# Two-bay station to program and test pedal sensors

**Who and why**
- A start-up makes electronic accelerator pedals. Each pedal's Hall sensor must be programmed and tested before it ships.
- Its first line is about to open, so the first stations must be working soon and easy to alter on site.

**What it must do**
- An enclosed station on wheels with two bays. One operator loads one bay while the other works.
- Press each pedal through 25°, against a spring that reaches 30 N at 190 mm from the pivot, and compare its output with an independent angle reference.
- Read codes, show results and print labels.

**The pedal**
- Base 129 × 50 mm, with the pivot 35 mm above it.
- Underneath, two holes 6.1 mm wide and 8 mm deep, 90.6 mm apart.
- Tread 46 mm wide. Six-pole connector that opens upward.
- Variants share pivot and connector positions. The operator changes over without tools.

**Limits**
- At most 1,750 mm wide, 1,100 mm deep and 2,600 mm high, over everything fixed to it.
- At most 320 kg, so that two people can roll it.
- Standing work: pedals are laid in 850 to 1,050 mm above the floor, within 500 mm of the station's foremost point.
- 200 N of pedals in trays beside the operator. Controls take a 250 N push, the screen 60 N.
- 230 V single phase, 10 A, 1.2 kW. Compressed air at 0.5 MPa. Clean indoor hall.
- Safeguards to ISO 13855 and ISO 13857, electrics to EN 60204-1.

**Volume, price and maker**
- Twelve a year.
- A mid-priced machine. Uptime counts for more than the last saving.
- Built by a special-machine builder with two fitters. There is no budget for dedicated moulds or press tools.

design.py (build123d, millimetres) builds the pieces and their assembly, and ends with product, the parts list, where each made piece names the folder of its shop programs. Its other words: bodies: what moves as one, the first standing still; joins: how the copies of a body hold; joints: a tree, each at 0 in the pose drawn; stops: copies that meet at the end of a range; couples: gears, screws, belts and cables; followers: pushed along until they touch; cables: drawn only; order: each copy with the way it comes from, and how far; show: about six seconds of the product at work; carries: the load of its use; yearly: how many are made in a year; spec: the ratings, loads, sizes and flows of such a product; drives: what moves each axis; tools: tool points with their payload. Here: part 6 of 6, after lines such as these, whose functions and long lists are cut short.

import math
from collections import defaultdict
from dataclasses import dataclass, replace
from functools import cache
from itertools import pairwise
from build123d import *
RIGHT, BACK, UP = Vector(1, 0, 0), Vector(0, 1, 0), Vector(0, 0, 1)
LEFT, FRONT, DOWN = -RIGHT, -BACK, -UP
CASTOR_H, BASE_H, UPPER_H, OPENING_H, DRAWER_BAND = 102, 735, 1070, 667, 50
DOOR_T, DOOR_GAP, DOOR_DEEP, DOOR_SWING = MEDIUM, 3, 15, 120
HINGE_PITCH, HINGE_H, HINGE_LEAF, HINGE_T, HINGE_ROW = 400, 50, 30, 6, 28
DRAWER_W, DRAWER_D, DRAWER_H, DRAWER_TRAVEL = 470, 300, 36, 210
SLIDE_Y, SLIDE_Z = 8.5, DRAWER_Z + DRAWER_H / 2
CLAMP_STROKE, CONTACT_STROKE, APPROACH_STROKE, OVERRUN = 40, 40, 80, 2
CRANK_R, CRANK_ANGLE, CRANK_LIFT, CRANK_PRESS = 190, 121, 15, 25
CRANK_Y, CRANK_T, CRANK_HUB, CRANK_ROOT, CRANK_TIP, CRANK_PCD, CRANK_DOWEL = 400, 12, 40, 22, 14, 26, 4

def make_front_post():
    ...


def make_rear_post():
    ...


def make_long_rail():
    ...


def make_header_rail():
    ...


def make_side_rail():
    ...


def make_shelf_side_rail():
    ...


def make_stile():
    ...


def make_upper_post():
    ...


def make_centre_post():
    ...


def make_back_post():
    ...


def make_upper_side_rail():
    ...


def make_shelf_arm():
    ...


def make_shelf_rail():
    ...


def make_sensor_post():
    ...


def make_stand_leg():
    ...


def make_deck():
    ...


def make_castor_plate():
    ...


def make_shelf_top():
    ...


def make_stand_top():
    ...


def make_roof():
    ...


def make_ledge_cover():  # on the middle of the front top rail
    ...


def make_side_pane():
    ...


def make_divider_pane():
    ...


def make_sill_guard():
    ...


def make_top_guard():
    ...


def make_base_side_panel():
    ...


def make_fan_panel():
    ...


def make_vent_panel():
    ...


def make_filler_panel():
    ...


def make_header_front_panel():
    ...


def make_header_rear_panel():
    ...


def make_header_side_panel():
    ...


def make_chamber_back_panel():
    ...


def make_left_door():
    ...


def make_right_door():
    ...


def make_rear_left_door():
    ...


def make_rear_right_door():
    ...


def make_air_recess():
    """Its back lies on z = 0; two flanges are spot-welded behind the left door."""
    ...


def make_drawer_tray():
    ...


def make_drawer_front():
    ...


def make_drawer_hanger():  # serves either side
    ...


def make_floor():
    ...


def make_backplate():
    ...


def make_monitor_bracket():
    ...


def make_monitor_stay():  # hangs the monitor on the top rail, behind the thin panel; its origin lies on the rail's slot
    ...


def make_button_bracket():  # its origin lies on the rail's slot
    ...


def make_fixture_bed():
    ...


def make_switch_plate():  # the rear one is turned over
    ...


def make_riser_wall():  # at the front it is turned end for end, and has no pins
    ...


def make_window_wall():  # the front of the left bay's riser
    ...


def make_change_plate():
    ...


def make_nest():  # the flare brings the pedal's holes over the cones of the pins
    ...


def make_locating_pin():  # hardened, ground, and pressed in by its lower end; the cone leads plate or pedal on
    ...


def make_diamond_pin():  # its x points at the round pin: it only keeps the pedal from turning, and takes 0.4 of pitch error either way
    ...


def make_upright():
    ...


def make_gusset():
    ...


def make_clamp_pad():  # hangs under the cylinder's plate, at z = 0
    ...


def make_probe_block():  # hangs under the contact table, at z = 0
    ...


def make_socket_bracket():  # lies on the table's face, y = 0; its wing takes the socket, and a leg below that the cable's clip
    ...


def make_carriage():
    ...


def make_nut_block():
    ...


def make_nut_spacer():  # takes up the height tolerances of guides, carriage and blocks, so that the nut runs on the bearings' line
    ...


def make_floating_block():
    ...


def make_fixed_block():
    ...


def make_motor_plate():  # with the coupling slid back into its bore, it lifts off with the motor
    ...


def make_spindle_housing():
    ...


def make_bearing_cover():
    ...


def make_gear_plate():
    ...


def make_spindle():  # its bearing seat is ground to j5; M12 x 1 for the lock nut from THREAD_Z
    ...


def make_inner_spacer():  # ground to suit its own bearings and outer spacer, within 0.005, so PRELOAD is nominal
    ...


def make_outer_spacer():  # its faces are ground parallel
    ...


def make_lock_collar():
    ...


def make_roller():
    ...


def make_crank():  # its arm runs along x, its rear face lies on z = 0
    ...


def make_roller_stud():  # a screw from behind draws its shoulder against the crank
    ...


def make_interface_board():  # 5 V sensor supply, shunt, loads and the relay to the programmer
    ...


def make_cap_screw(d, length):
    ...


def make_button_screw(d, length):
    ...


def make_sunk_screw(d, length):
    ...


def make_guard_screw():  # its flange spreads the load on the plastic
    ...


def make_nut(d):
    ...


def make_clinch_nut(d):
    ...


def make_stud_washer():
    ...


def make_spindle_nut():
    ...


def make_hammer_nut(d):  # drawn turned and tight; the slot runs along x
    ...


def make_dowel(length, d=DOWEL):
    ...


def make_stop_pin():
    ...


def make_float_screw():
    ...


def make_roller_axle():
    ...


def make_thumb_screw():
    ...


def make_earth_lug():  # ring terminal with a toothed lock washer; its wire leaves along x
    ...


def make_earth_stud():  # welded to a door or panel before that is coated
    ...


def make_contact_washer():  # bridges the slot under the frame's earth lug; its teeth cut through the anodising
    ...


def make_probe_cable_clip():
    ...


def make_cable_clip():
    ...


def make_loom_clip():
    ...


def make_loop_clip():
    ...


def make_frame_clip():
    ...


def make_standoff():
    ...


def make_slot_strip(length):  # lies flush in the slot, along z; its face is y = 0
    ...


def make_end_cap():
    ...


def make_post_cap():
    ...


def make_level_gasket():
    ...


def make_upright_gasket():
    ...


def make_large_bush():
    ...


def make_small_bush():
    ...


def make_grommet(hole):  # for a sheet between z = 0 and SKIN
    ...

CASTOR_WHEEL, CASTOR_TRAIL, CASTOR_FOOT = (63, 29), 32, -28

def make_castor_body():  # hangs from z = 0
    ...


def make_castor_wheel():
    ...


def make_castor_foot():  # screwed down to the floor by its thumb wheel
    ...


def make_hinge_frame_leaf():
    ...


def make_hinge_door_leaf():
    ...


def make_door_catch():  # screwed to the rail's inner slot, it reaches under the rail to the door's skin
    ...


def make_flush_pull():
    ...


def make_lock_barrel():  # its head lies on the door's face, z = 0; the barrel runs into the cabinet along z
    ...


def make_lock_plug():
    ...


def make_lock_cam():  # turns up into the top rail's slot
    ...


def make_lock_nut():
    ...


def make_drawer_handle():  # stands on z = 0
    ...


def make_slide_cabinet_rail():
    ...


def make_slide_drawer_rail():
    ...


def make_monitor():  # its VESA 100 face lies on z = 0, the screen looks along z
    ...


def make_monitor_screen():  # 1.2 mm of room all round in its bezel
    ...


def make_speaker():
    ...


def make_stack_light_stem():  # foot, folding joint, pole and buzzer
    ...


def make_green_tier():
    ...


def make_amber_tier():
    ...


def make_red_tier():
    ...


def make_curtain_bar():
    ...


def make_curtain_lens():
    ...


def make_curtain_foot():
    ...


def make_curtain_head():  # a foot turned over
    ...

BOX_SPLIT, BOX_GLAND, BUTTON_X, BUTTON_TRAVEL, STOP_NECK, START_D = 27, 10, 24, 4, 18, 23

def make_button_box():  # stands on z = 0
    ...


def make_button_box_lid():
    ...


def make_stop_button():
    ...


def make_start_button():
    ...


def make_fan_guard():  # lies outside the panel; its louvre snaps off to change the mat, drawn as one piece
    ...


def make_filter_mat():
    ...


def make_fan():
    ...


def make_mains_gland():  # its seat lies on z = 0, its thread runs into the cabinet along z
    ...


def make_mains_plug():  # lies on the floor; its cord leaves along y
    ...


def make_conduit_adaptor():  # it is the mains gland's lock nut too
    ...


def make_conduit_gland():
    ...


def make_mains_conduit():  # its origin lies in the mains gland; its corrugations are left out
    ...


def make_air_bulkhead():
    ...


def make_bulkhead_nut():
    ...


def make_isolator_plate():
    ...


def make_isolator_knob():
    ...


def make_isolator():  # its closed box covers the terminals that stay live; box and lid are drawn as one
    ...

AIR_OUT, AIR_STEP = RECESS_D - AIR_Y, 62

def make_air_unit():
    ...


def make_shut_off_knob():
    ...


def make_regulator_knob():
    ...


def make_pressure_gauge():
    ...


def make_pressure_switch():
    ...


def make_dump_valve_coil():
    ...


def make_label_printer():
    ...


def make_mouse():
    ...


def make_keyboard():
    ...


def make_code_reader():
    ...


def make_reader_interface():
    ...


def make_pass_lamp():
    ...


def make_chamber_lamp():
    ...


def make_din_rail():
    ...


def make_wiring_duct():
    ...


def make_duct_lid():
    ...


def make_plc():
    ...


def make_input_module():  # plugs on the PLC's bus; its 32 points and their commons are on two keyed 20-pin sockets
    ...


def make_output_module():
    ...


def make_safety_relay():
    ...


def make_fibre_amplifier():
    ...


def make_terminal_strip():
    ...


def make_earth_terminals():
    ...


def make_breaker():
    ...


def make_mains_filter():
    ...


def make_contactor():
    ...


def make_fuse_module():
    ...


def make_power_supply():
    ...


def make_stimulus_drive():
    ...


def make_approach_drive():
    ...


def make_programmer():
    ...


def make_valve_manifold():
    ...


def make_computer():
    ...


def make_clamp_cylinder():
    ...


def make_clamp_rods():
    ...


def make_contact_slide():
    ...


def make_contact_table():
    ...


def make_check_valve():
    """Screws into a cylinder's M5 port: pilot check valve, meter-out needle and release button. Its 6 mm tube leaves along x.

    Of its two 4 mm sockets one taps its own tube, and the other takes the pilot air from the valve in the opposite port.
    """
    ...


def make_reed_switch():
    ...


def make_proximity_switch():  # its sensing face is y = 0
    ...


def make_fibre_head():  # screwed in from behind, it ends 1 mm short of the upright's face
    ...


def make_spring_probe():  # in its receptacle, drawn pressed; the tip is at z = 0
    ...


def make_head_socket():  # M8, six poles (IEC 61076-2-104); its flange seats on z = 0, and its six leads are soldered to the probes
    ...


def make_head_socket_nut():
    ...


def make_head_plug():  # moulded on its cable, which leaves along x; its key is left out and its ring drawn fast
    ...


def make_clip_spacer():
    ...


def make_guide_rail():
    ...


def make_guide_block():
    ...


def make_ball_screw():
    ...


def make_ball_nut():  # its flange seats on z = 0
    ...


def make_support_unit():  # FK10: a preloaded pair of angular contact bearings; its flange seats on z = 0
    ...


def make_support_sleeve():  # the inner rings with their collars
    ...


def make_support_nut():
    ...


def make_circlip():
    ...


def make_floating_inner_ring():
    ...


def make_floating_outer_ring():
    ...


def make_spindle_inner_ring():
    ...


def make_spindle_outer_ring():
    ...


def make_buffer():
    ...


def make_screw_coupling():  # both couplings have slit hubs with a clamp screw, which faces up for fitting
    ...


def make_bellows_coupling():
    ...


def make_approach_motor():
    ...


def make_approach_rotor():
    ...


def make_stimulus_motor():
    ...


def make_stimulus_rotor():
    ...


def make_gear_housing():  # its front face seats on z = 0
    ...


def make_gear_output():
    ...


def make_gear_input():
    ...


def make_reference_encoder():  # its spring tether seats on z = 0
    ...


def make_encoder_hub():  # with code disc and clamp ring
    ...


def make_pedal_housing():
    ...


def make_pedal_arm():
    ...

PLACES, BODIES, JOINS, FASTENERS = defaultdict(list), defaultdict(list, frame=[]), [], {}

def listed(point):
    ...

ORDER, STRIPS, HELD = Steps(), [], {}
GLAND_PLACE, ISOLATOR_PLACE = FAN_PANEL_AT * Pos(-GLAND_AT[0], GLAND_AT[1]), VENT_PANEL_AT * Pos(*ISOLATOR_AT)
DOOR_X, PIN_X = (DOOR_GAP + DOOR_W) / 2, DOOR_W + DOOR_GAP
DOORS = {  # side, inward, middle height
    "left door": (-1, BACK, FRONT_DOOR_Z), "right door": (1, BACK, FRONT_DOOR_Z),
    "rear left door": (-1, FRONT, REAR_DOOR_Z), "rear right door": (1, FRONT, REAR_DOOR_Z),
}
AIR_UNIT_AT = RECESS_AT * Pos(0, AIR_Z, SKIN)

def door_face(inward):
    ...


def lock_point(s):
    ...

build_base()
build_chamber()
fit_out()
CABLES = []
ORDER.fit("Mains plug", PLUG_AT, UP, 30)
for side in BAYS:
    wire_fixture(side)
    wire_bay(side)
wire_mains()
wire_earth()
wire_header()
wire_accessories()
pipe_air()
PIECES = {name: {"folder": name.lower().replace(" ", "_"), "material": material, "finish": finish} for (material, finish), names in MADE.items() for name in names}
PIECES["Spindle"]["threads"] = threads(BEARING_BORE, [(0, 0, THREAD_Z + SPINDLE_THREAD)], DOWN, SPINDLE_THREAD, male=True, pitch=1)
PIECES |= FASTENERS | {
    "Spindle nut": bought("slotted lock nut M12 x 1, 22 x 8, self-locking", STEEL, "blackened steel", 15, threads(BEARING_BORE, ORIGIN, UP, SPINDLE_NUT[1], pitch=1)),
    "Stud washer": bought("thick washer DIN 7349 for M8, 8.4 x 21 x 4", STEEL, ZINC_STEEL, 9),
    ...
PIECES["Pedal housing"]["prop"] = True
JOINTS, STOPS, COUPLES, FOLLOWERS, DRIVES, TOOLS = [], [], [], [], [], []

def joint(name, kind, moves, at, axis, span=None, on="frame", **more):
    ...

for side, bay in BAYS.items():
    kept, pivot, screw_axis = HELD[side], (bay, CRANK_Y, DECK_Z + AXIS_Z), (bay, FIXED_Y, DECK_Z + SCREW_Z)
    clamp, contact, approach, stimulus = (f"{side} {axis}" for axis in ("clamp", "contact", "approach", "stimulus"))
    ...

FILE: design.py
for name, (s, inward, z) in DOORS.items():
    locked = {"after": {f"{name} lock": 90}} if inward == FRONT else {}
    joint(name, "hinge", name, (s * PIN_X, door_face(inward) - inward.Y * HINGE_T, z), (RIGHT * s).cross(inward), (0, DOOR_SWING), **locked)
    STOPS += [{"joint": name, "at": 0, "between": [HELD[name]["sheet"], HELD[name]["catch"]]}, {"joint": name, "at": DOOR_SWING, "between": HELD[name]["hinge"]}]
    if locked:
        joint(f"{name} lock", "hinge", f"{name} lock", lock_point(s), BACK * s, (0, 90), name)
joint("isolator", "hinge", "isolator knob", ISOLATOR_PLACE.position, RIGHT, (0, 90), holds_by=HELD["isolator"])
joint("shut-off valve", "hinge", "shut-off knob", (AIR_UNIT_AT * Pos(-AIR_STEP, 45, AIR_OUT)).position, UP, (0, 90), "left door")
joint("regulator", "hinge", "regulator knob", (AIR_UNIT_AT * Pos(0, 23, AIR_OUT)).position, UP, on="left door")
for k, at in enumerate(PLACES["Castor wheel"], 1):
    joint(f"wheel {k}", "hinge", f"wheel {k}", (at * Pos(CASTOR_TRAIL, 0, CASTOR_WHEEL[0] / 2 - CASTOR_H)).position, RIGHT)
joint("drawer", "slide", "drawer", (0, 0, SLIDE_Z), FRONT, (0, DRAWER_TRAVEL))
STOPS.append({"joint": "drawer", "at": 0, "between": [HELD["drawer front"], HELD["middle rail"]]})


def release(side):
    return {f"{side} stimulus": -CRANK_LIFT, f"{side} contact": CONTACT_STROKE, f"{side} clamp": CLAMP_STROKE}


SHOW = [
    {"move": {"left stimulus": CRANK_PRESS} | release("right"), "seconds": 1},
    {"move": {"left stimulus": 0, "right approach": APPROACH_STROKE}, "seconds": 1},
    {"move": {"left stimulus": CRANK_PRESS, "right clamp": 0, "right start": BUTTON_TRAVEL}, "seconds": 0.7},
    {"move": {"left stimulus": 0, "right contact": 0, "right approach": 0, "right start": 0}, "seconds": 1},
    {"move": {"right stimulus": CRANK_PRESS} | release("left"), "seconds": 1},
    {"move": {"right stimulus": 0, "left approach": APPROACH_STROKE, "drawer": DRAWER_TRAVEL}, "seconds": 1},
    {"move": {"right stimulus": CRANK_PRESS, "left clamp": 0, "left start": BUTTON_TRAVEL}, "seconds": 0.7},
    {"move": {"right stimulus": 0, "left contact": 0, "left approach": 0, "left start": 0, "drawer": 0}, "seconds": 1},
    {"move": {"left stimulus": 0}, "seconds": 0.3},
]

if __name__ == "__main__":
    assembly = Compound(children=[
        *[at * piece for piece in [make_front_post()] for at in PLACES["Front post"]],  # Front post
        *[at * piece for piece in [make_rear_post()] for at in PLACES["Rear post"]],  # Rear post
        *[at * piece for piece in [make_side_rail()] for at in PLACES["Side rail"]],  # Side rail
        *[at * piece for piece in [make_long_rail()] for at in PLACES["Long rail"]],  # Long rail
        *[at * piece for piece in [make_stile()] for at in PLACES["Stile"]],  # Stile
        *[at * piece for piece in [make_castor_plate()] for at in PLACES["Castor plate"]],  # Castor plate
        *[at * piece for piece in [make_castor_body()] for at in PLACES["Castor body"]],  # Castor body
        *[at * piece for piece in [make_castor_wheel()] for at in PLACES["Castor wheel"]],  # Castor wheel
        *[at * piece for piece in [make_castor_foot()] for at in PLACES["Castor foot"]],  # Castor foot
        PLACES["Floor"][0] * make_floor(),  # Floor-1
        PLACES["Computer"][0] * make_computer(),  # Computer-1
        PLACES["Backplate"][0] * make_backplate(),  # Backplate-1
        *[at * piece for piece in [make_din_rail()] for at in PLACES["DIN rail"]],  # DIN rail
        PLACES["Fuse module"][0] * make_fuse_module(),  # Fuse module-1
        PLACES["PLC"][0] * make_plc(),  # PLC-1
        PLACES["Input module"][0] * make_input_module(),  # Input module-1
        PLACES["Output module"][0] * make_output_module(),  # Output module-1
        *[at * piece for piece in [make_safety_relay()] for at in PLACES["Safety relay"]],  # Safety relay
        *[at * piece for piece in [make_terminal_strip()] for at in PLACES["Terminal strip"]],  # Terminal strip
        *[at * piece for piece in [make_fibre_amplifier()] for at in PLACES["Fibre amplifier"]],  # Fibre amplifier
        PLACES["Breaker"][0] * make_breaker(),  # Breaker-1
        PLACES["Mains filter"][0] * make_mains_filter(),  # Mains filter-1
        PLACES["Power supply"][0] * make_power_supply(),  # Power supply-1
        PLACES["Earth terminals"][0] * make_earth_terminals(),  # Earth terminals-1
        *[at * piece for piece in [make_contactor()] for at in PLACES["Contactor"]],  # Contactor
        *[at * piece for piece in [make_wiring_duct()] for at in PLACES["Wiring duct"]],  # Wiring duct
        *[at * piece for piece in [make_duct_lid()] for at in PLACES["Duct lid"]],  # Duct lid
        *[at * piece for piece in [make_stimulus_drive()] for at in PLACES["Stimulus drive"]],  # Stimulus drive
        *[at * piece for piece in [make_approach_drive()] for at in PLACES["Approach drive"]],  # Approach drive
        *[at * piece for piece in [make_programmer()] for at in PLACES["Programmer"]],  # Programmer
        *[at * piece for piece in [make_standoff()] for at in PLACES["Standoff"]],  # Standoff
        *[at * piece for piece in [make_interface_board()] for at in PLACES["Interface board"]],  # Interface board
        *[at * piece for piece in [make_valve_manifold()] for at in PLACES["Valve manifold"]],  # Valve manifold
        *[at * piece for piece in [make_base_side_panel()] for at in PLACES["Base side panel"]],  # Base side panel
        *[at * piece for piece in [make_earth_stud()] for at in PLACES["Earth stud"]],  # Earth stud
        *[at * piece for piece in [make_earth_lug()] for at in PLACES["Earth lug"]],  # Earth lug
        PLACES["Contact washer"][0] * make_contact_washer(),  # Contact washer-1
        PLACES["Fan panel"][0] * make_fan_panel(),  # Fan panel-1
        *[at * piece for piece in [make_fan_guard()] for at in PLACES["Fan guard"]],  # Fan guard
        *[at * piece for piece in [make_filter_mat()] for at in PLACES["Filter mat"]],  # Filter mat
        *[at * piece for piece in [make_fan()] for at in PLACES["Fan"]],  # Fan
        PLACES["Mains gland"][0] * make_mains_gland(),  # Mains gland-1
        PLACES["Conduit adaptor"][0] * make_conduit_adaptor(),  # Conduit adaptor-1
        PLACES["Conduit gland"][0] * make_conduit_gland(),  # Conduit gland-1
        PLACES["Mains conduit"][0] * make_mains_conduit(),  # Mains conduit-1
        PLACES["Air bulkhead"][0] * make_air_bulkhead(),  # Air bulkhead-1
        PLACES["Bulkhead nut"][0] * make_bulkhead_nut(),  # Bulkhead nut-1
        PLACES["Vent panel"][0] * make_vent_panel(),  # Vent panel-1
        PLACES["Isolator"][0] * make_isolator(),  # Isolator-1
        PLACES["Isolator plate"][0] * make_isolator_plate(),  # Isolator plate-1
        PLACES["Isolator knob"][0] * make_isolator_knob(),  # Isolator knob-1
        *[at * piece for piece in [make_door_catch()] for at in PLACES["Door catch"]],  # Door catch
        *[at * piece for piece in [make_filler_panel()] for at in PLACES["Filler panel"]],  # Filler panel
        *[at * piece for piece in [make_grommet(12)] for at in PLACES["Grommet 12"]],  # Grommet 12
        PLACES["Shelf side rail"][0] * make_shelf_side_rail(),  # Shelf side rail-1
        *[at * piece for piece in [make_drawer_hanger()] for at in PLACES["Drawer hanger"]],  # Drawer hanger
        *[at * piece for piece in [make_slide_cabinet_rail()] for at in PLACES["Slide cabinet rail"]],  # Slide cabinet rail
        PLACES["Shelf rail"][0] * make_shelf_rail(),  # Shelf rail-1
        *[at * piece for piece in [make_shelf_arm()] for at in PLACES["Shelf arm"]],  # Shelf arm
        *[at * piece for piece in [make_end_cap()] for at in PLACES["End cap"]],  # End cap
        PLACES["Shelf top"][0] * make_shelf_top(),  # Shelf top-1
        PLACES["Deck"][0] * make_deck(),  # Deck-1
        *[at * piece for piece in [make_upper_post()] for at in PLACES["Upper post"]],  # Upper post
        PLACES["Centre post"][0] * make_centre_post(),  # Centre post-1
        *[at * piece for piece in [make_sensor_post()] for at in PLACES["Sensor post"]],  # Sensor post
        *[at * piece for piece in [make_stand_leg()] for at in PLACES["Stand leg"]],  # Stand leg
        *[at * piece for piece in [make_large_bush()] for at in PLACES["Large bush"]],  # Large bush
        *[at * piece for piece in [make_small_bush()] for at in PLACES["Small bush"]],  # Small bush
        PLACES["Code reader"][0] * make_code_reader(),  # Code reader-1
        PLACES["Reader interface"][0] * make_reader_interface(),  # Reader interface-1
        PLACES["Pass lamp"][0] * make_pass_lamp(),  # Pass lamp-1
        *[at * piece for piece in [make_fixture_bed()] for at in PLACES["Fixture bed"]],  # Fixture bed
        *[at * piece for piece in [make_riser_wall()] for at in PLACES["Riser wall"]],  # Riser wall
        PLACES["Window wall"][0] * make_window_wall(),  # Window wall-1
        *[at * piece for piece in [make_locating_pin()] for at in PLACES["Locating pin"]],  # Locating pin
        *[at * piece for piece in [make_diamond_pin()] for at in PLACES["Diamond pin"]],  # Diamond pin
        *[at * piece for piece in [make_change_plate()] for at in PLACES["Change plate"]],  # Change plate

        *[at * piece for piece in [make_thumb_screw()] for at in PLACES["Thumb screw"]],  # Thumb screw
        *[at * piece for piece in [make_nest()] for at in PLACES["Nest"]],  # Nest
        *[at * piece for piece in [make_pedal_housing()] for at in PLACES["Pedal housing"]],  # Pedal housing
        *[at * piece for piece in [make_pedal_arm()] for at in PLACES["Pedal arm"]],  # Pedal arm
        *[at * piece for piece in [make_guide_rail()] for at in PLACES["Guide rail"]],  # Guide rail
        *[at * piece for piece in [make_guide_block()] for at in PLACES["Guide block"]],  # Guide block
        *[at * piece for piece in [make_switch_plate()] for at in PLACES["Switch plate"]],  # Switch plate
        *[at * piece for piece in [make_proximity_switch()] for at in PLACES["Proximity switch"]],  # Proximity switch
        *[at * piece for piece in [make_spindle_housing()] for at in PLACES["Spindle housing"]],  # Spindle housing
        *[at * piece for piece in [make_spindle_outer_ring()] for at in PLACES["Spindle outer ring"]],  # Spindle outer ring
        *[at * piece for piece in [make_spindle_inner_ring()] for at in PLACES["Spindle inner ring"]],  # Spindle inner ring
        *[at * piece for piece in [make_outer_spacer()] for at in PLACES["Outer spacer"]],  # Outer spacer
        *[at * piece for piece in [make_inner_spacer()] for at in PLACES["Inner spacer"]],  # Inner spacer
        *[at * piece for piece in [make_bearing_cover()] for at in PLACES["Bearing cover"]],  # Bearing cover
        *[at * piece for piece in [make_stop_pin()] for at in PLACES["Stop pin"]],  # Stop pin
        *[at * piece for piece in [make_spindle()] for at in PLACES["Spindle"]],  # Spindle
        *[at * piece for piece in [make_lock_collar()] for at in PLACES["Lock collar"]],  # Lock collar
        *[at * piece for piece in [make_spindle_nut()] for at in PLACES["Spindle nut"]],  # Spindle nut
        *[at * piece for piece in [make_reference_encoder()] for at in PLACES["Reference encoder"]],  # Reference encoder
        *[at * piece for piece in [make_encoder_hub()] for at in PLACES["Encoder hub"]],  # Encoder hub
        *[at * piece for piece in [make_bellows_coupling()] for at in PLACES["Bellows coupling"]],  # Bellows coupling
        *[at * piece for piece in [make_crank()] for at in PLACES["Crank"]],  # Crank
        *[at * piece for piece in [make_roller_stud()] for at in PLACES["Roller stud"]],  # Roller stud
        *[at * piece for piece in [make_stud_washer()] for at in PLACES["Stud washer"]],  # Stud washer
        *[at * piece for piece in [make_roller()] for at in PLACES["Roller"]],  # Roller
        *[at * piece for piece in [make_roller_axle()] for at in PLACES["Roller axle"]],  # Roller axle
        *[at * piece for piece in [make_carriage()] for at in PLACES["Carriage"]],  # Carriage
        *[at * piece for piece in [make_nut_block()] for at in PLACES["Nut block"]],  # Nut block
        *[at * piece for piece in [make_nut_spacer()] for at in PLACES["Nut spacer"]],  # Nut spacer
        *[at * piece for piece in [make_gear_plate()] for at in PLACES["Gear plate"]],  # Gear plate
        *[at * piece for piece in [make_cable_clip()] for at in PLACES["Cable clip"]],  # Cable clip
        *[at * piece for piece in [make_loom_clip()] for at in PLACES["Loom clip"]],  # Loom clip
        *[at * piece for piece in [make_loop_clip()] for at in PLACES["Loop clip"]],  # Loop clip
        *[at * piece for piece in [make_frame_clip()] for at in PLACES["Frame clip"]],  # Frame clip
        *[at * piece for piece in [make_gear_housing()] for at in PLACES["Gear housing"]],  # Gear housing
        *[at * piece for piece in [make_gear_output()] for at in PLACES["Gear output"]],  # Gear output
        *[at * piece for piece in [make_gear_input()] for at in PLACES["Gear input"]],  # Gear input
        *[at * piece for piece in [make_stimulus_motor()] for at in PLACES["Stimulus motor"]],  # Stimulus motor
        *[at * piece for piece in [make_stimulus_rotor()] for at in PLACES["Stimulus rotor"]],  # Stimulus rotor
        *[at * piece for piece in [make_ball_screw()] for at in PLACES["Ball screw"]],  # Ball screw
        *[at * piece for piece in [make_ball_nut()] for at in PLACES["Ball nut"]],  # Ball nut
        *[at * piece for piece in [make_floating_block()] for at in PLACES["Floating block"]],  # Floating block
        *[at * piece for piece in [make_floating_outer_ring()] for at in PLACES["Floating outer ring"]],  # Floating outer ring
        *[at * piece for piece in [make_floating_inner_ring()] for at in PLACES["Floating inner ring"]],  # Floating inner ring
        *[at * piece for piece in [make_buffer()] for at in PLACES["Buffer"]],  # Buffer
        *[at * piece for piece in [make_circlip()] for at in PLACES["Circlip"]],  # Circlip
        *[at * piece for piece in [make_fixed_block()] for at in PLACES["Fixed block"]],  # Fixed block
        *[at * piece for piece in [make_support_unit()] for at in PLACES["Support unit"]],  # Support unit
        *[at * piece for piece in [make_support_sleeve()] for at in PLACES["Support sleeve"]],  # Support sleeve
        *[at * piece for piece in [make_support_nut()] for at in PLACES["Support nut"]],  # Support nut
        *[at * piece for piece in [make_screw_coupling()] for at in PLACES["Screw coupling"]],  # Screw coupling
        *[at * piece for piece in [make_motor_plate()] for at in PLACES["Motor plate"]],  # Motor plate
        *[at * piece for piece in [make_approach_motor()] for at in PLACES["Approach motor"]],  # Approach motor
        *[at * piece for piece in [make_approach_rotor()] for at in PLACES["Approach rotor"]],  # Approach rotor
        *[at * piece for piece in [make_upright()] for at in PLACES["Upright"]],  # Upright
        *[at * piece for piece in [make_gusset()] for at in PLACES["Gusset"]],  # Gusset
        *[at * piece for piece in [make_fibre_head()] for at in PLACES["Fibre head"]],  # Fibre head
        *[at * piece for piece in [make_clamp_cylinder()] for at in PLACES["Clamp cylinder"]],  # Clamp cylinder
        *[at * piece for piece in [make_clamp_rods()] for at in PLACES["Clamp rods"]],  # Clamp rods
        *[at * piece for piece in [make_clamp_pad()] for at in PLACES["Clamp pad"]],  # Clamp pad
        *[at * piece for piece in [make_contact_slide()] for at in PLACES["Contact slide"]],  # Contact slide
        *[at * piece for piece in [make_contact_table()] for at in PLACES["Contact table"]],  # Contact table
        *[at * piece for piece in [make_probe_block()] for at in PLACES["Probe block"]],  # Probe block
        *[at * piece for piece in [make_spring_probe()] for at in PLACES["Spring probe"]],  # Spring probe
        *[at * piece for piece in [make_float_screw()] for at in PLACES["Float screw"]],  # Float screw
        *[at * piece for piece in [make_socket_bracket()] for at in PLACES["Socket bracket"]],  # Socket bracket
        *[at * piece for piece in [make_head_socket()] for at in PLACES["Head socket"]],  # Head socket
        *[at * piece for piece in [make_head_socket_nut()] for at in PLACES["Head socket nut"]],  # Head socket nut
        *[at * piece for piece in [make_head_plug()] for at in PLACES["Head plug"]],  # Head plug
        *[at * piece for piece in [make_clip_spacer()] for at in PLACES["Clip spacer"]],  # Clip spacer
        *[at * piece for piece in [make_probe_cable_clip()] for at in PLACES["Probe cable clip"]],  # Probe cable clip
        *[at * piece for piece in [make_check_valve()] for at in PLACES["Check valve"]],  # Check valve
        *[at * piece for piece in [make_reed_switch()] for at in PLACES["Reed switch"]],  # Reed switch
        PLACES["Stand top"][0] * make_stand_top(),  # Stand top-1
        PLACES["Label printer"][0] * make_label_printer(),  # Label printer-1
        PLACES["Mouse"][0] * make_mouse(),  # Mouse-1
        *[at * piece for piece in [make_header_rail()] for at in PLACES["Header rail"]],  # Header rail
        *[at * piece for piece in [make_upper_side_rail()] for at in PLACES["Upper side rail"]],  # Upper side rail
        PLACES["Back post"][0] * make_back_post(),  # Back post-1
        *[at * piece for piece in [make_side_pane()] for at in PLACES["Side pane"]],  # Side pane
        *[at * piece for piece in [make_level_gasket()] for at in PLACES["Level gasket"]],  # Level gasket
        *[at * piece for piece in [make_upright_gasket()] for at in PLACES["Upright gasket"]],  # Upright gasket
        PLACES["Divider pane"][0] * make_divider_pane(),  # Divider pane-1
        *[at * piece for piece in [make_chamber_back_panel()] for at in PLACES["Chamber back panel"]],  # Chamber back panel
        *[at * piece for piece in [make_chamber_lamp()] for at in PLACES["Chamber lamp"]],  # Chamber lamp
        PLACES["Header front panel"][0] * make_header_front_panel(),  # Header front panel-1
        *[at * piece for piece in [make_grommet(25)] for at in PLACES["Grommet 25"]],  # Grommet 25
        PLACES["Speaker"][0] * make_speaker(),  # Speaker-1
        PLACES["Header rear panel"][0] * make_header_rear_panel(),  # Header rear panel-1
        *[at * piece for piece in [make_header_side_panel()] for at in PLACES["Header side panel"]],  # Header side panel
        PLACES["Monitor bracket"][0] * make_monitor_bracket(),  # Monitor bracket-1
        PLACES["Monitor"][0] * make_monitor(),  # Monitor-1
        PLACES["Monitor screen"][0] * make_monitor_screen(),  # Monitor screen-1
        PLACES["Monitor stay"][0] * make_monitor_stay(),  # Monitor stay-1
        PLACES["Roof"][0] * make_roof(),  # Roof-1
        PLACES["Stack light stem"][0] * make_stack_light_stem(),  # Stack light stem-1
        PLACES["Green tier"][0] * make_green_tier(),  # Green tier-1
        PLACES["Amber tier"][0] * make_amber_tier(),  # Amber tier-1
        PLACES["Red tier"][0] * make_red_tier(),  # Red tier-1
        PLACES["Ledge cover"][0] * make_ledge_cover(),  # Ledge cover-1
        *[at * piece for piece in [make_curtain_foot()] for at in PLACES["Curtain foot"]],  # Curtain foot
        *[at * piece for piece in [make_curtain_head()] for at in PLACES["Curtain head"]],  # Curtain head
        *[at * piece for piece in [make_curtain_bar()] for at in PLACES["Curtain bar"]],  # Curtain bar
        *[at * piece for piece in [make_curtain_lens()] for at in PLACES["Curtain lens"]],  # Curtain lens
        *[at * piece for piece in [make_sill_guard()] for at in PLACES["Sill guard"]],  # Sill guard
        *[at * piece for piece in [make_top_guard()] for at in PLACES["Top guard"]],  # Top guard
        *[at * piece for piece in [make_guard_screw()] for at in PLACES["Guard screw"]],  # Guard screw
        *[at * piece for piece in [make_post_cap()] for at in PLACES["Post cap"]],  # Post cap
        *[at * piece for piece in [make_button_bracket()] for at in PLACES["Button bracket"]],  # Button bracket
        *[at * piece for piece in [make_stop_button()] for at in PLACES["Stop button"]],  # Stop button
        *[at * piece for piece in [make_start_button()] for at in PLACES["Start button"]],  # Start button
        *[at * piece for piece in [make_button_box()] for at in PLACES["Button box"]],  # Button box
        *[at * piece for piece in [make_button_box_lid()] for at in PLACES["Button box lid"]],  # Button box lid
        PLACES["Rear right door"][0] * make_rear_right_door(),  # Rear right door-1
        *[at * piece for piece in [make_lock_barrel()] for at in PLACES["Lock barrel"]],  # Lock barrel
        *[at * piece for piece in [make_lock_plug()] for at in PLACES["Lock plug"]],  # Lock plug
        *[at * piece for piece in [make_lock_nut()] for at in PLACES["Lock nut"]],  # Lock nut
        *[at * piece for piece in [make_hinge_frame_leaf()] for at in PLACES["Hinge frame leaf"]],  # Hinge frame leaf
        *[at * piece for piece in [make_hinge_door_leaf()] for at in PLACES["Hinge door leaf"]],  # Hinge door leaf
        *[at * piece for piece in [make_lock_cam()] for at in PLACES["Lock cam"]],  # Lock cam
        PLACES["Rear left door"][0] * make_rear_left_door(),  # Rear left door-1
        PLACES["Right door"][0] * make_right_door(),  # Right door-1
        *[at * piece for piece in [make_flush_pull()] for at in PLACES["Flush pull"]],  # Flush pull
        PLACES["Left door"][0] * make_left_door(),  # Left door-1
        PLACES["Air recess"][0] * make_air_recess(),  # Air recess-1
        PLACES["Air unit"][0] * make_air_unit(),  # Air unit-1
        PLACES["Shut-off knob"][0] * make_shut_off_knob(),  # Shut-off knob-1
        PLACES["Regulator knob"][0] * make_regulator_knob(),  # Regulator knob-1
        PLACES["Pressure gauge"][0] * make_pressure_gauge(),  # Pressure gauge-1
        PLACES["Pressure switch"][0] * make_pressure_switch(),  # Pressure switch-1
        PLACES["Dump valve coil"][0] * make_dump_valve_coil(),  # Dump valve coil-1
        PLACES["Drawer tray"][0] * make_drawer_tray(),  # Drawer tray-1
        *[at * piece for piece in [make_slide_drawer_rail()] for at in PLACES["Slide drawer rail"]],  # Slide drawer rail
        PLACES["Drawer front"][0] * make_drawer_front(),  # Drawer front-1
        PLACES["Drawer handle"][0] * make_drawer_handle(),  # Drawer handle-1
        PLACES["Keyboard"][0] * make_keyboard(),  # Keyboard-1
        PLACES["Mains plug"][0] * make_mains_plug(),  # Mains plug-1
        *[at * piece for piece in [make_button_screw(3, 6)] for at in PLACES["Button screw M3x6"]],  # Button screw M3x6
        *[at * piece for piece in [make_button_screw(4, 6)] for at in PLACES["Button screw M4x6"]],  # Button screw M4x6
        *[at * piece for piece in [make_button_screw(4, 8)] for at in PLACES["Button screw M4x8"]],  # Button screw M4x8
        *[at * piece for piece in [make_button_screw(4, 10)] for at in PLACES["Button screw M4x10"]],  # Button screw M4x10
        *[at * piece for piece in [make_button_screw(4, 12)] for at in PLACES["Button screw M4x12"]],  # Button screw M4x12
        *[at * piece for piece in [make_button_screw(5, 10)] for at in PLACES["Button screw M5x10"]],  # Button screw M5x10
        *[at * piece for piece in [make_button_screw(5, 12)] for at in PLACES["Button screw M5x12"]],  # Button screw M5x12
        *[at * piece for piece in [make_button_screw(5, 16)] for at in PLACES["Button screw M5x16"]],  # Button screw M5x16
        *[at * piece for piece in [make_button_screw(5, 20)] for at in PLACES["Button screw M5x20"]],  # Button screw M5x20
        *[at * piece for piece in [make_button_screw(6, 10)] for at in PLACES["Button screw M6x10"]],  # Button screw M6x10
        *[at * piece for piece in [make_button_screw(6, 12)] for at in PLACES["Button screw M6x12"]],  # Button screw M6x12
        *[at * piece for piece in [make_button_screw(6, 16)] for at in PLACES["Button screw M6x16"]],  # Button screw M6x16
        *[at * piece for piece in [make_button_screw(8, 16)] for at in PLACES["Button screw M8x16"]],  # Button screw M8x16
        *[at * piece for piece in [make_button_screw(8, 20)] for at in PLACES["Button screw M8x20"]],  # Button screw M8x20
        *[at * piece for piece in [make_cap_screw(3, 25)] for at in PLACES["Cap screw M3x25"]],  # Cap screw M3x25
        *[at * piece for piece in [make_cap_screw(4, 16)] for at in PLACES["Cap screw M4x16"]],  # Cap screw M4x16
        *[at * piece for piece in [make_cap_screw(4, 20)] for at in PLACES["Cap screw M4x20"]],  # Cap screw M4x20
        *[at * piece for piece in [make_cap_screw(4, 25)] for at in PLACES["Cap screw M4x25"]],  # Cap screw M4x25
        *[at * piece for piece in [make_cap_screw(4, 35)] for at in PLACES["Cap screw M4x35"]],  # Cap screw M4x35
        *[at * piece for piece in [make_cap_screw(5, 16)] for at in PLACES["Cap screw M5x16"]],  # Cap screw M5x16
        *[at * piece for piece in [make_cap_screw(5, 20)] for at in PLACES["Cap screw M5x20"]],  # Cap screw M5x20
        *[at * piece for piece in [make_cap_screw(6, 20)] for at in PLACES["Cap screw M6x20"]],  # Cap screw M6x20
        *[at * piece for piece in [make_cap_screw(6, 25)] for at in PLACES["Cap screw M6x25"]],  # Cap screw M6x25
        *[at * piece for piece in [make_cap_screw(8, 45)] for at in PLACES["Cap screw M8x45"]],  # Cap screw M8x45
        *[at * piece for piece in [make_clinch_nut(3)] for at in PLACES["Clinch nut M3"]],  # Clinch nut M3
        *[at * piece for piece in [make_clinch_nut(4)] for at in PLACES["Clinch nut M4"]],  # Clinch nut M4
        *[at * piece for piece in [make_clinch_nut(5)] for at in PLACES["Clinch nut M5"]],  # Clinch nut M5
        *[at * piece for piece in [make_dowel(12, CRANK_DOWEL)] for at in PLACES["Dowel 4x12"]],  # Dowel 4x12
        *[at * piece for piece in [make_dowel(20)] for at in PLACES["Dowel 6x20"]],  # Dowel 6x20
        *[at * piece for piece in [make_hammer_nut(5)] for at in PLACES["Hammer nut M5"]],  # Hammer nut M5
        *[at * piece for piece in [make_hammer_nut(6)] for at in PLACES["Hammer nut M6"]],  # Hammer nut M6
        *[at * piece for piece in [make_nut(4)] for at in PLACES["Nut M4"]],  # Nut M4
        *[at * piece for piece in [make_nut(5)] for at in PLACES["Nut M5"]],  # Nut M5
        *[at * piece for piece in [make_slot_strip(45)] for at in PLACES["Slot strip 45"]],  # Slot strip 45
        *[at * piece for piece in [make_slot_strip(97)] for at in PLACES["Slot strip 97"]],  # Slot strip 97
        *[at * piece for piece in [make_slot_strip(187)] for at in PLACES["Slot strip 187"]],  # Slot strip 187
        *[at * piece for piece in [make_slot_strip(300)] for at in PLACES["Slot strip 300"]],  # Slot strip 300
        *[at * piece for piece in [make_slot_strip(350)] for at in PLACES["Slot strip 350"]],  # Slot strip 350
        PLACES["Slot strip 430"][0] * make_slot_strip(430),  # Slot strip 430-1
        *[at * piece for piece in [make_slot_strip(450)] for at in PLACES["Slot strip 450"]],  # Slot strip 450
        *[at * piece for piece in [make_slot_strip(650)] for at in PLACES["Slot strip 650"]],  # Slot strip 650
        *[at * piece for piece in [make_slot_strip(655)] for at in PLACES["Slot strip 655"]],  # Slot strip 655
        PLACES["Slot strip 667"][0] * make_slot_strip(667),  # Slot strip 667-1
        *[at * piece for piece in [make_slot_strip(735)] for at in PLACES["Slot strip 735"]],  # Slot strip 735
        *[at * piece for piece in [make_slot_strip(800)] for at in PLACES["Slot strip 800"]],  # Slot strip 800
        PLACES["Slot strip 850"][0] * make_slot_strip(850),  # Slot strip 850-1
        *[at * piece for piece in [make_slot_strip(1070)] for at in PLACES["Slot strip 1070"]],  # Slot strip 1070
        *[at * piece for piece in [make_slot_strip(1120)] for at in PLACES["Slot strip 1120"]],  # Slot strip 1120
        *[at * piece for piece in [make_sunk_screw(4, 12)] for at in PLACES["Sunk screw M4x12"]],  # Sunk screw M4x12
        *[at * piece for piece in [make_sunk_screw(4, 16)] for at in PLACES["Sunk screw M4x16"]],  # Sunk screw M4x16
        *[at * piece for piece in [make_sunk_screw(4, 20)] for at in PLACES["Sunk screw M4x20"]],  # Sunk screw M4x20
        *[at * piece for piece in [make_sunk_screw(5, 16)] for at in PLACES["Sunk screw M5x16"]],  # Sunk screw M5x16
        *[at * piece for piece in [make_sunk_screw(6, 16)] for at in PLACES["Sunk screw M6x16"]],  # Sunk screw M6x16
        *[at * piece for piece in [make_sunk_screw(6, 20)] for at in PLACES["Sunk screw M6x20"]],  # Sunk screw M6x20
        *[at * piece for piece in [make_sunk_screw(8, 20)] for at in PLACES["Sunk screw M8x20"]],  # Sunk screw M8x20
        *[at * piece for piece in [make_sunk_screw(8, 25)] for at in PLACES["Sunk screw M8x25"]],  # Sunk screw M8x25
    ])

product = {
    "name": "Two-bay Hall sensor programming and test station",
    "yearly": 12,
    "pieces": PIECES,
    "bodies": dict(BODIES),
    "joins": JOINS,  # screws on crank, carriage and contact table are set with thread locker; the ball nut and rail blocks come greased
    "joints": JOINTS,
    "stops": STOPS,
    "couples": COUPLES,
    "followers": FOLLOWERS,
    "drives": DRIVES,
    "tools": TOOLS,
    # Rails. 230 V 10 A: plug, gland, conduit, isolator, breaker, filter; from the filter to the 24 V supply, the PC, the monitor and one contactor a bay.
    # Each contactor feeds its bay's stimulus drive (1.6 A, 5 A peak) and approach drive (0.9 A, 3 A peak) by 2 x 1 mm2; each drive and the supply have a 2.5 mm2 earth wire.
    # Each motor has a 4 x 0.75 mm2 cable, which carries its earth, and an encoder cable. Its drive lifts its brake (24 V 0.3 A, from the bay's safety relay) by a third cable.
    # 24 V 10 A, 6.9 A drawn: from the supply through the fuse module to PLC, relays, fibre amplifiers and terminal strips, and from these to brakes, valves, switches,
    # curtains, lamps, stack light, fans, reader, printer, programmers and boards.
    # The PLC's own terminals give each drive pulse and direction, and take its ready and alarm: 8 outputs and 8 inputs. Its bus feeds the two modules.
    # Input module, 24 of 32: 8 reed switches, 6 proximity switches, 4 fibres, 2 start buttons, 3 relays, pressure switch.
    # Output module, 25 of 32: 8 valve coils, 4 board selects, 4 drive enables, 4 for the stack light, 2 relay resets, 2 chamber lamps, pass lamp.
    # 5 V 0.1 A for the pedal comes from the interface board, through the six-core probe cable and its M8 plug. Reference encoders, keyboard, mouse and speaker take 5 V from the PC.
    # The fixed guards lap the field of beams at both ends, so a hand that reaches for the tooling breaks a beam.
    # A curtain (15 ms) opens only its own bay's relay (12 ms), whose contacts are all instant. Two put both drives in safe torque off, and the third cuts the supply of
    # both brakes, which close in 20 ms: stop category 0, with no help from a drive's control. The crank's (12.7 N m against the pedal's 5.7) stops it in 11 ms more at worst,
    # the carriage's in 6. So the servo axes stand after 58 ms, in which a hand comes 116 of the 143 mm from the beams to the roller (ISO 13855).
    # The fourth contact takes the 24 V off both solenoid valves (32 ms), which vent their tubes (7 ms). The check valves in the cylinders' ports shut, the pistons stop within
    # 1 mm, and the pedal stays clamped: 66 ms, or 132 of the 149 mm to the probe head. The button on each check valve frees its cylinder. The start button resets the bay.
    # To spare pedal and tooling, the drives are set to 140 N on the carriage and 8 N m on the crank.
    # Either stop button opens the stop relay, which drops both bay relays, both contactors and the dump valve at once.
    # Air, 0.5 MPa: bulkhead, shut-off valve, filter regulator, soft-start and dump valve, manifolds, check valves, cylinders. The units' passages aren't drawn
    "cables": CABLES,
    "order": list(ORDER),
    "show": SHOW,
    "carries": [{"on": ["Shelf top-1"], "newtons": 200}],
    "spec": {
        "grams": 240000,
        "volts": 230, "watts": 1200,
        # The pedal's spring rises from 10 to 30 N: a sweep asks 4.5 N m of the drive in the mean square, and 6.4 N m, three eighths of its peak, at its very end
        "work": [{"drive": "left stimulus", "by": "motor", "out": "left pedal", "travel": CRANK_PRESS, "newtons": 30 * CRANK_R, "rated": 5800}],
        "loads": [{"on": "Button box lid-1", "newtons": 250, "way": listed(DOWN)}, {"on": "Monitor-1", "newtons": 60, "way": listed(BACK)}],
    },
}
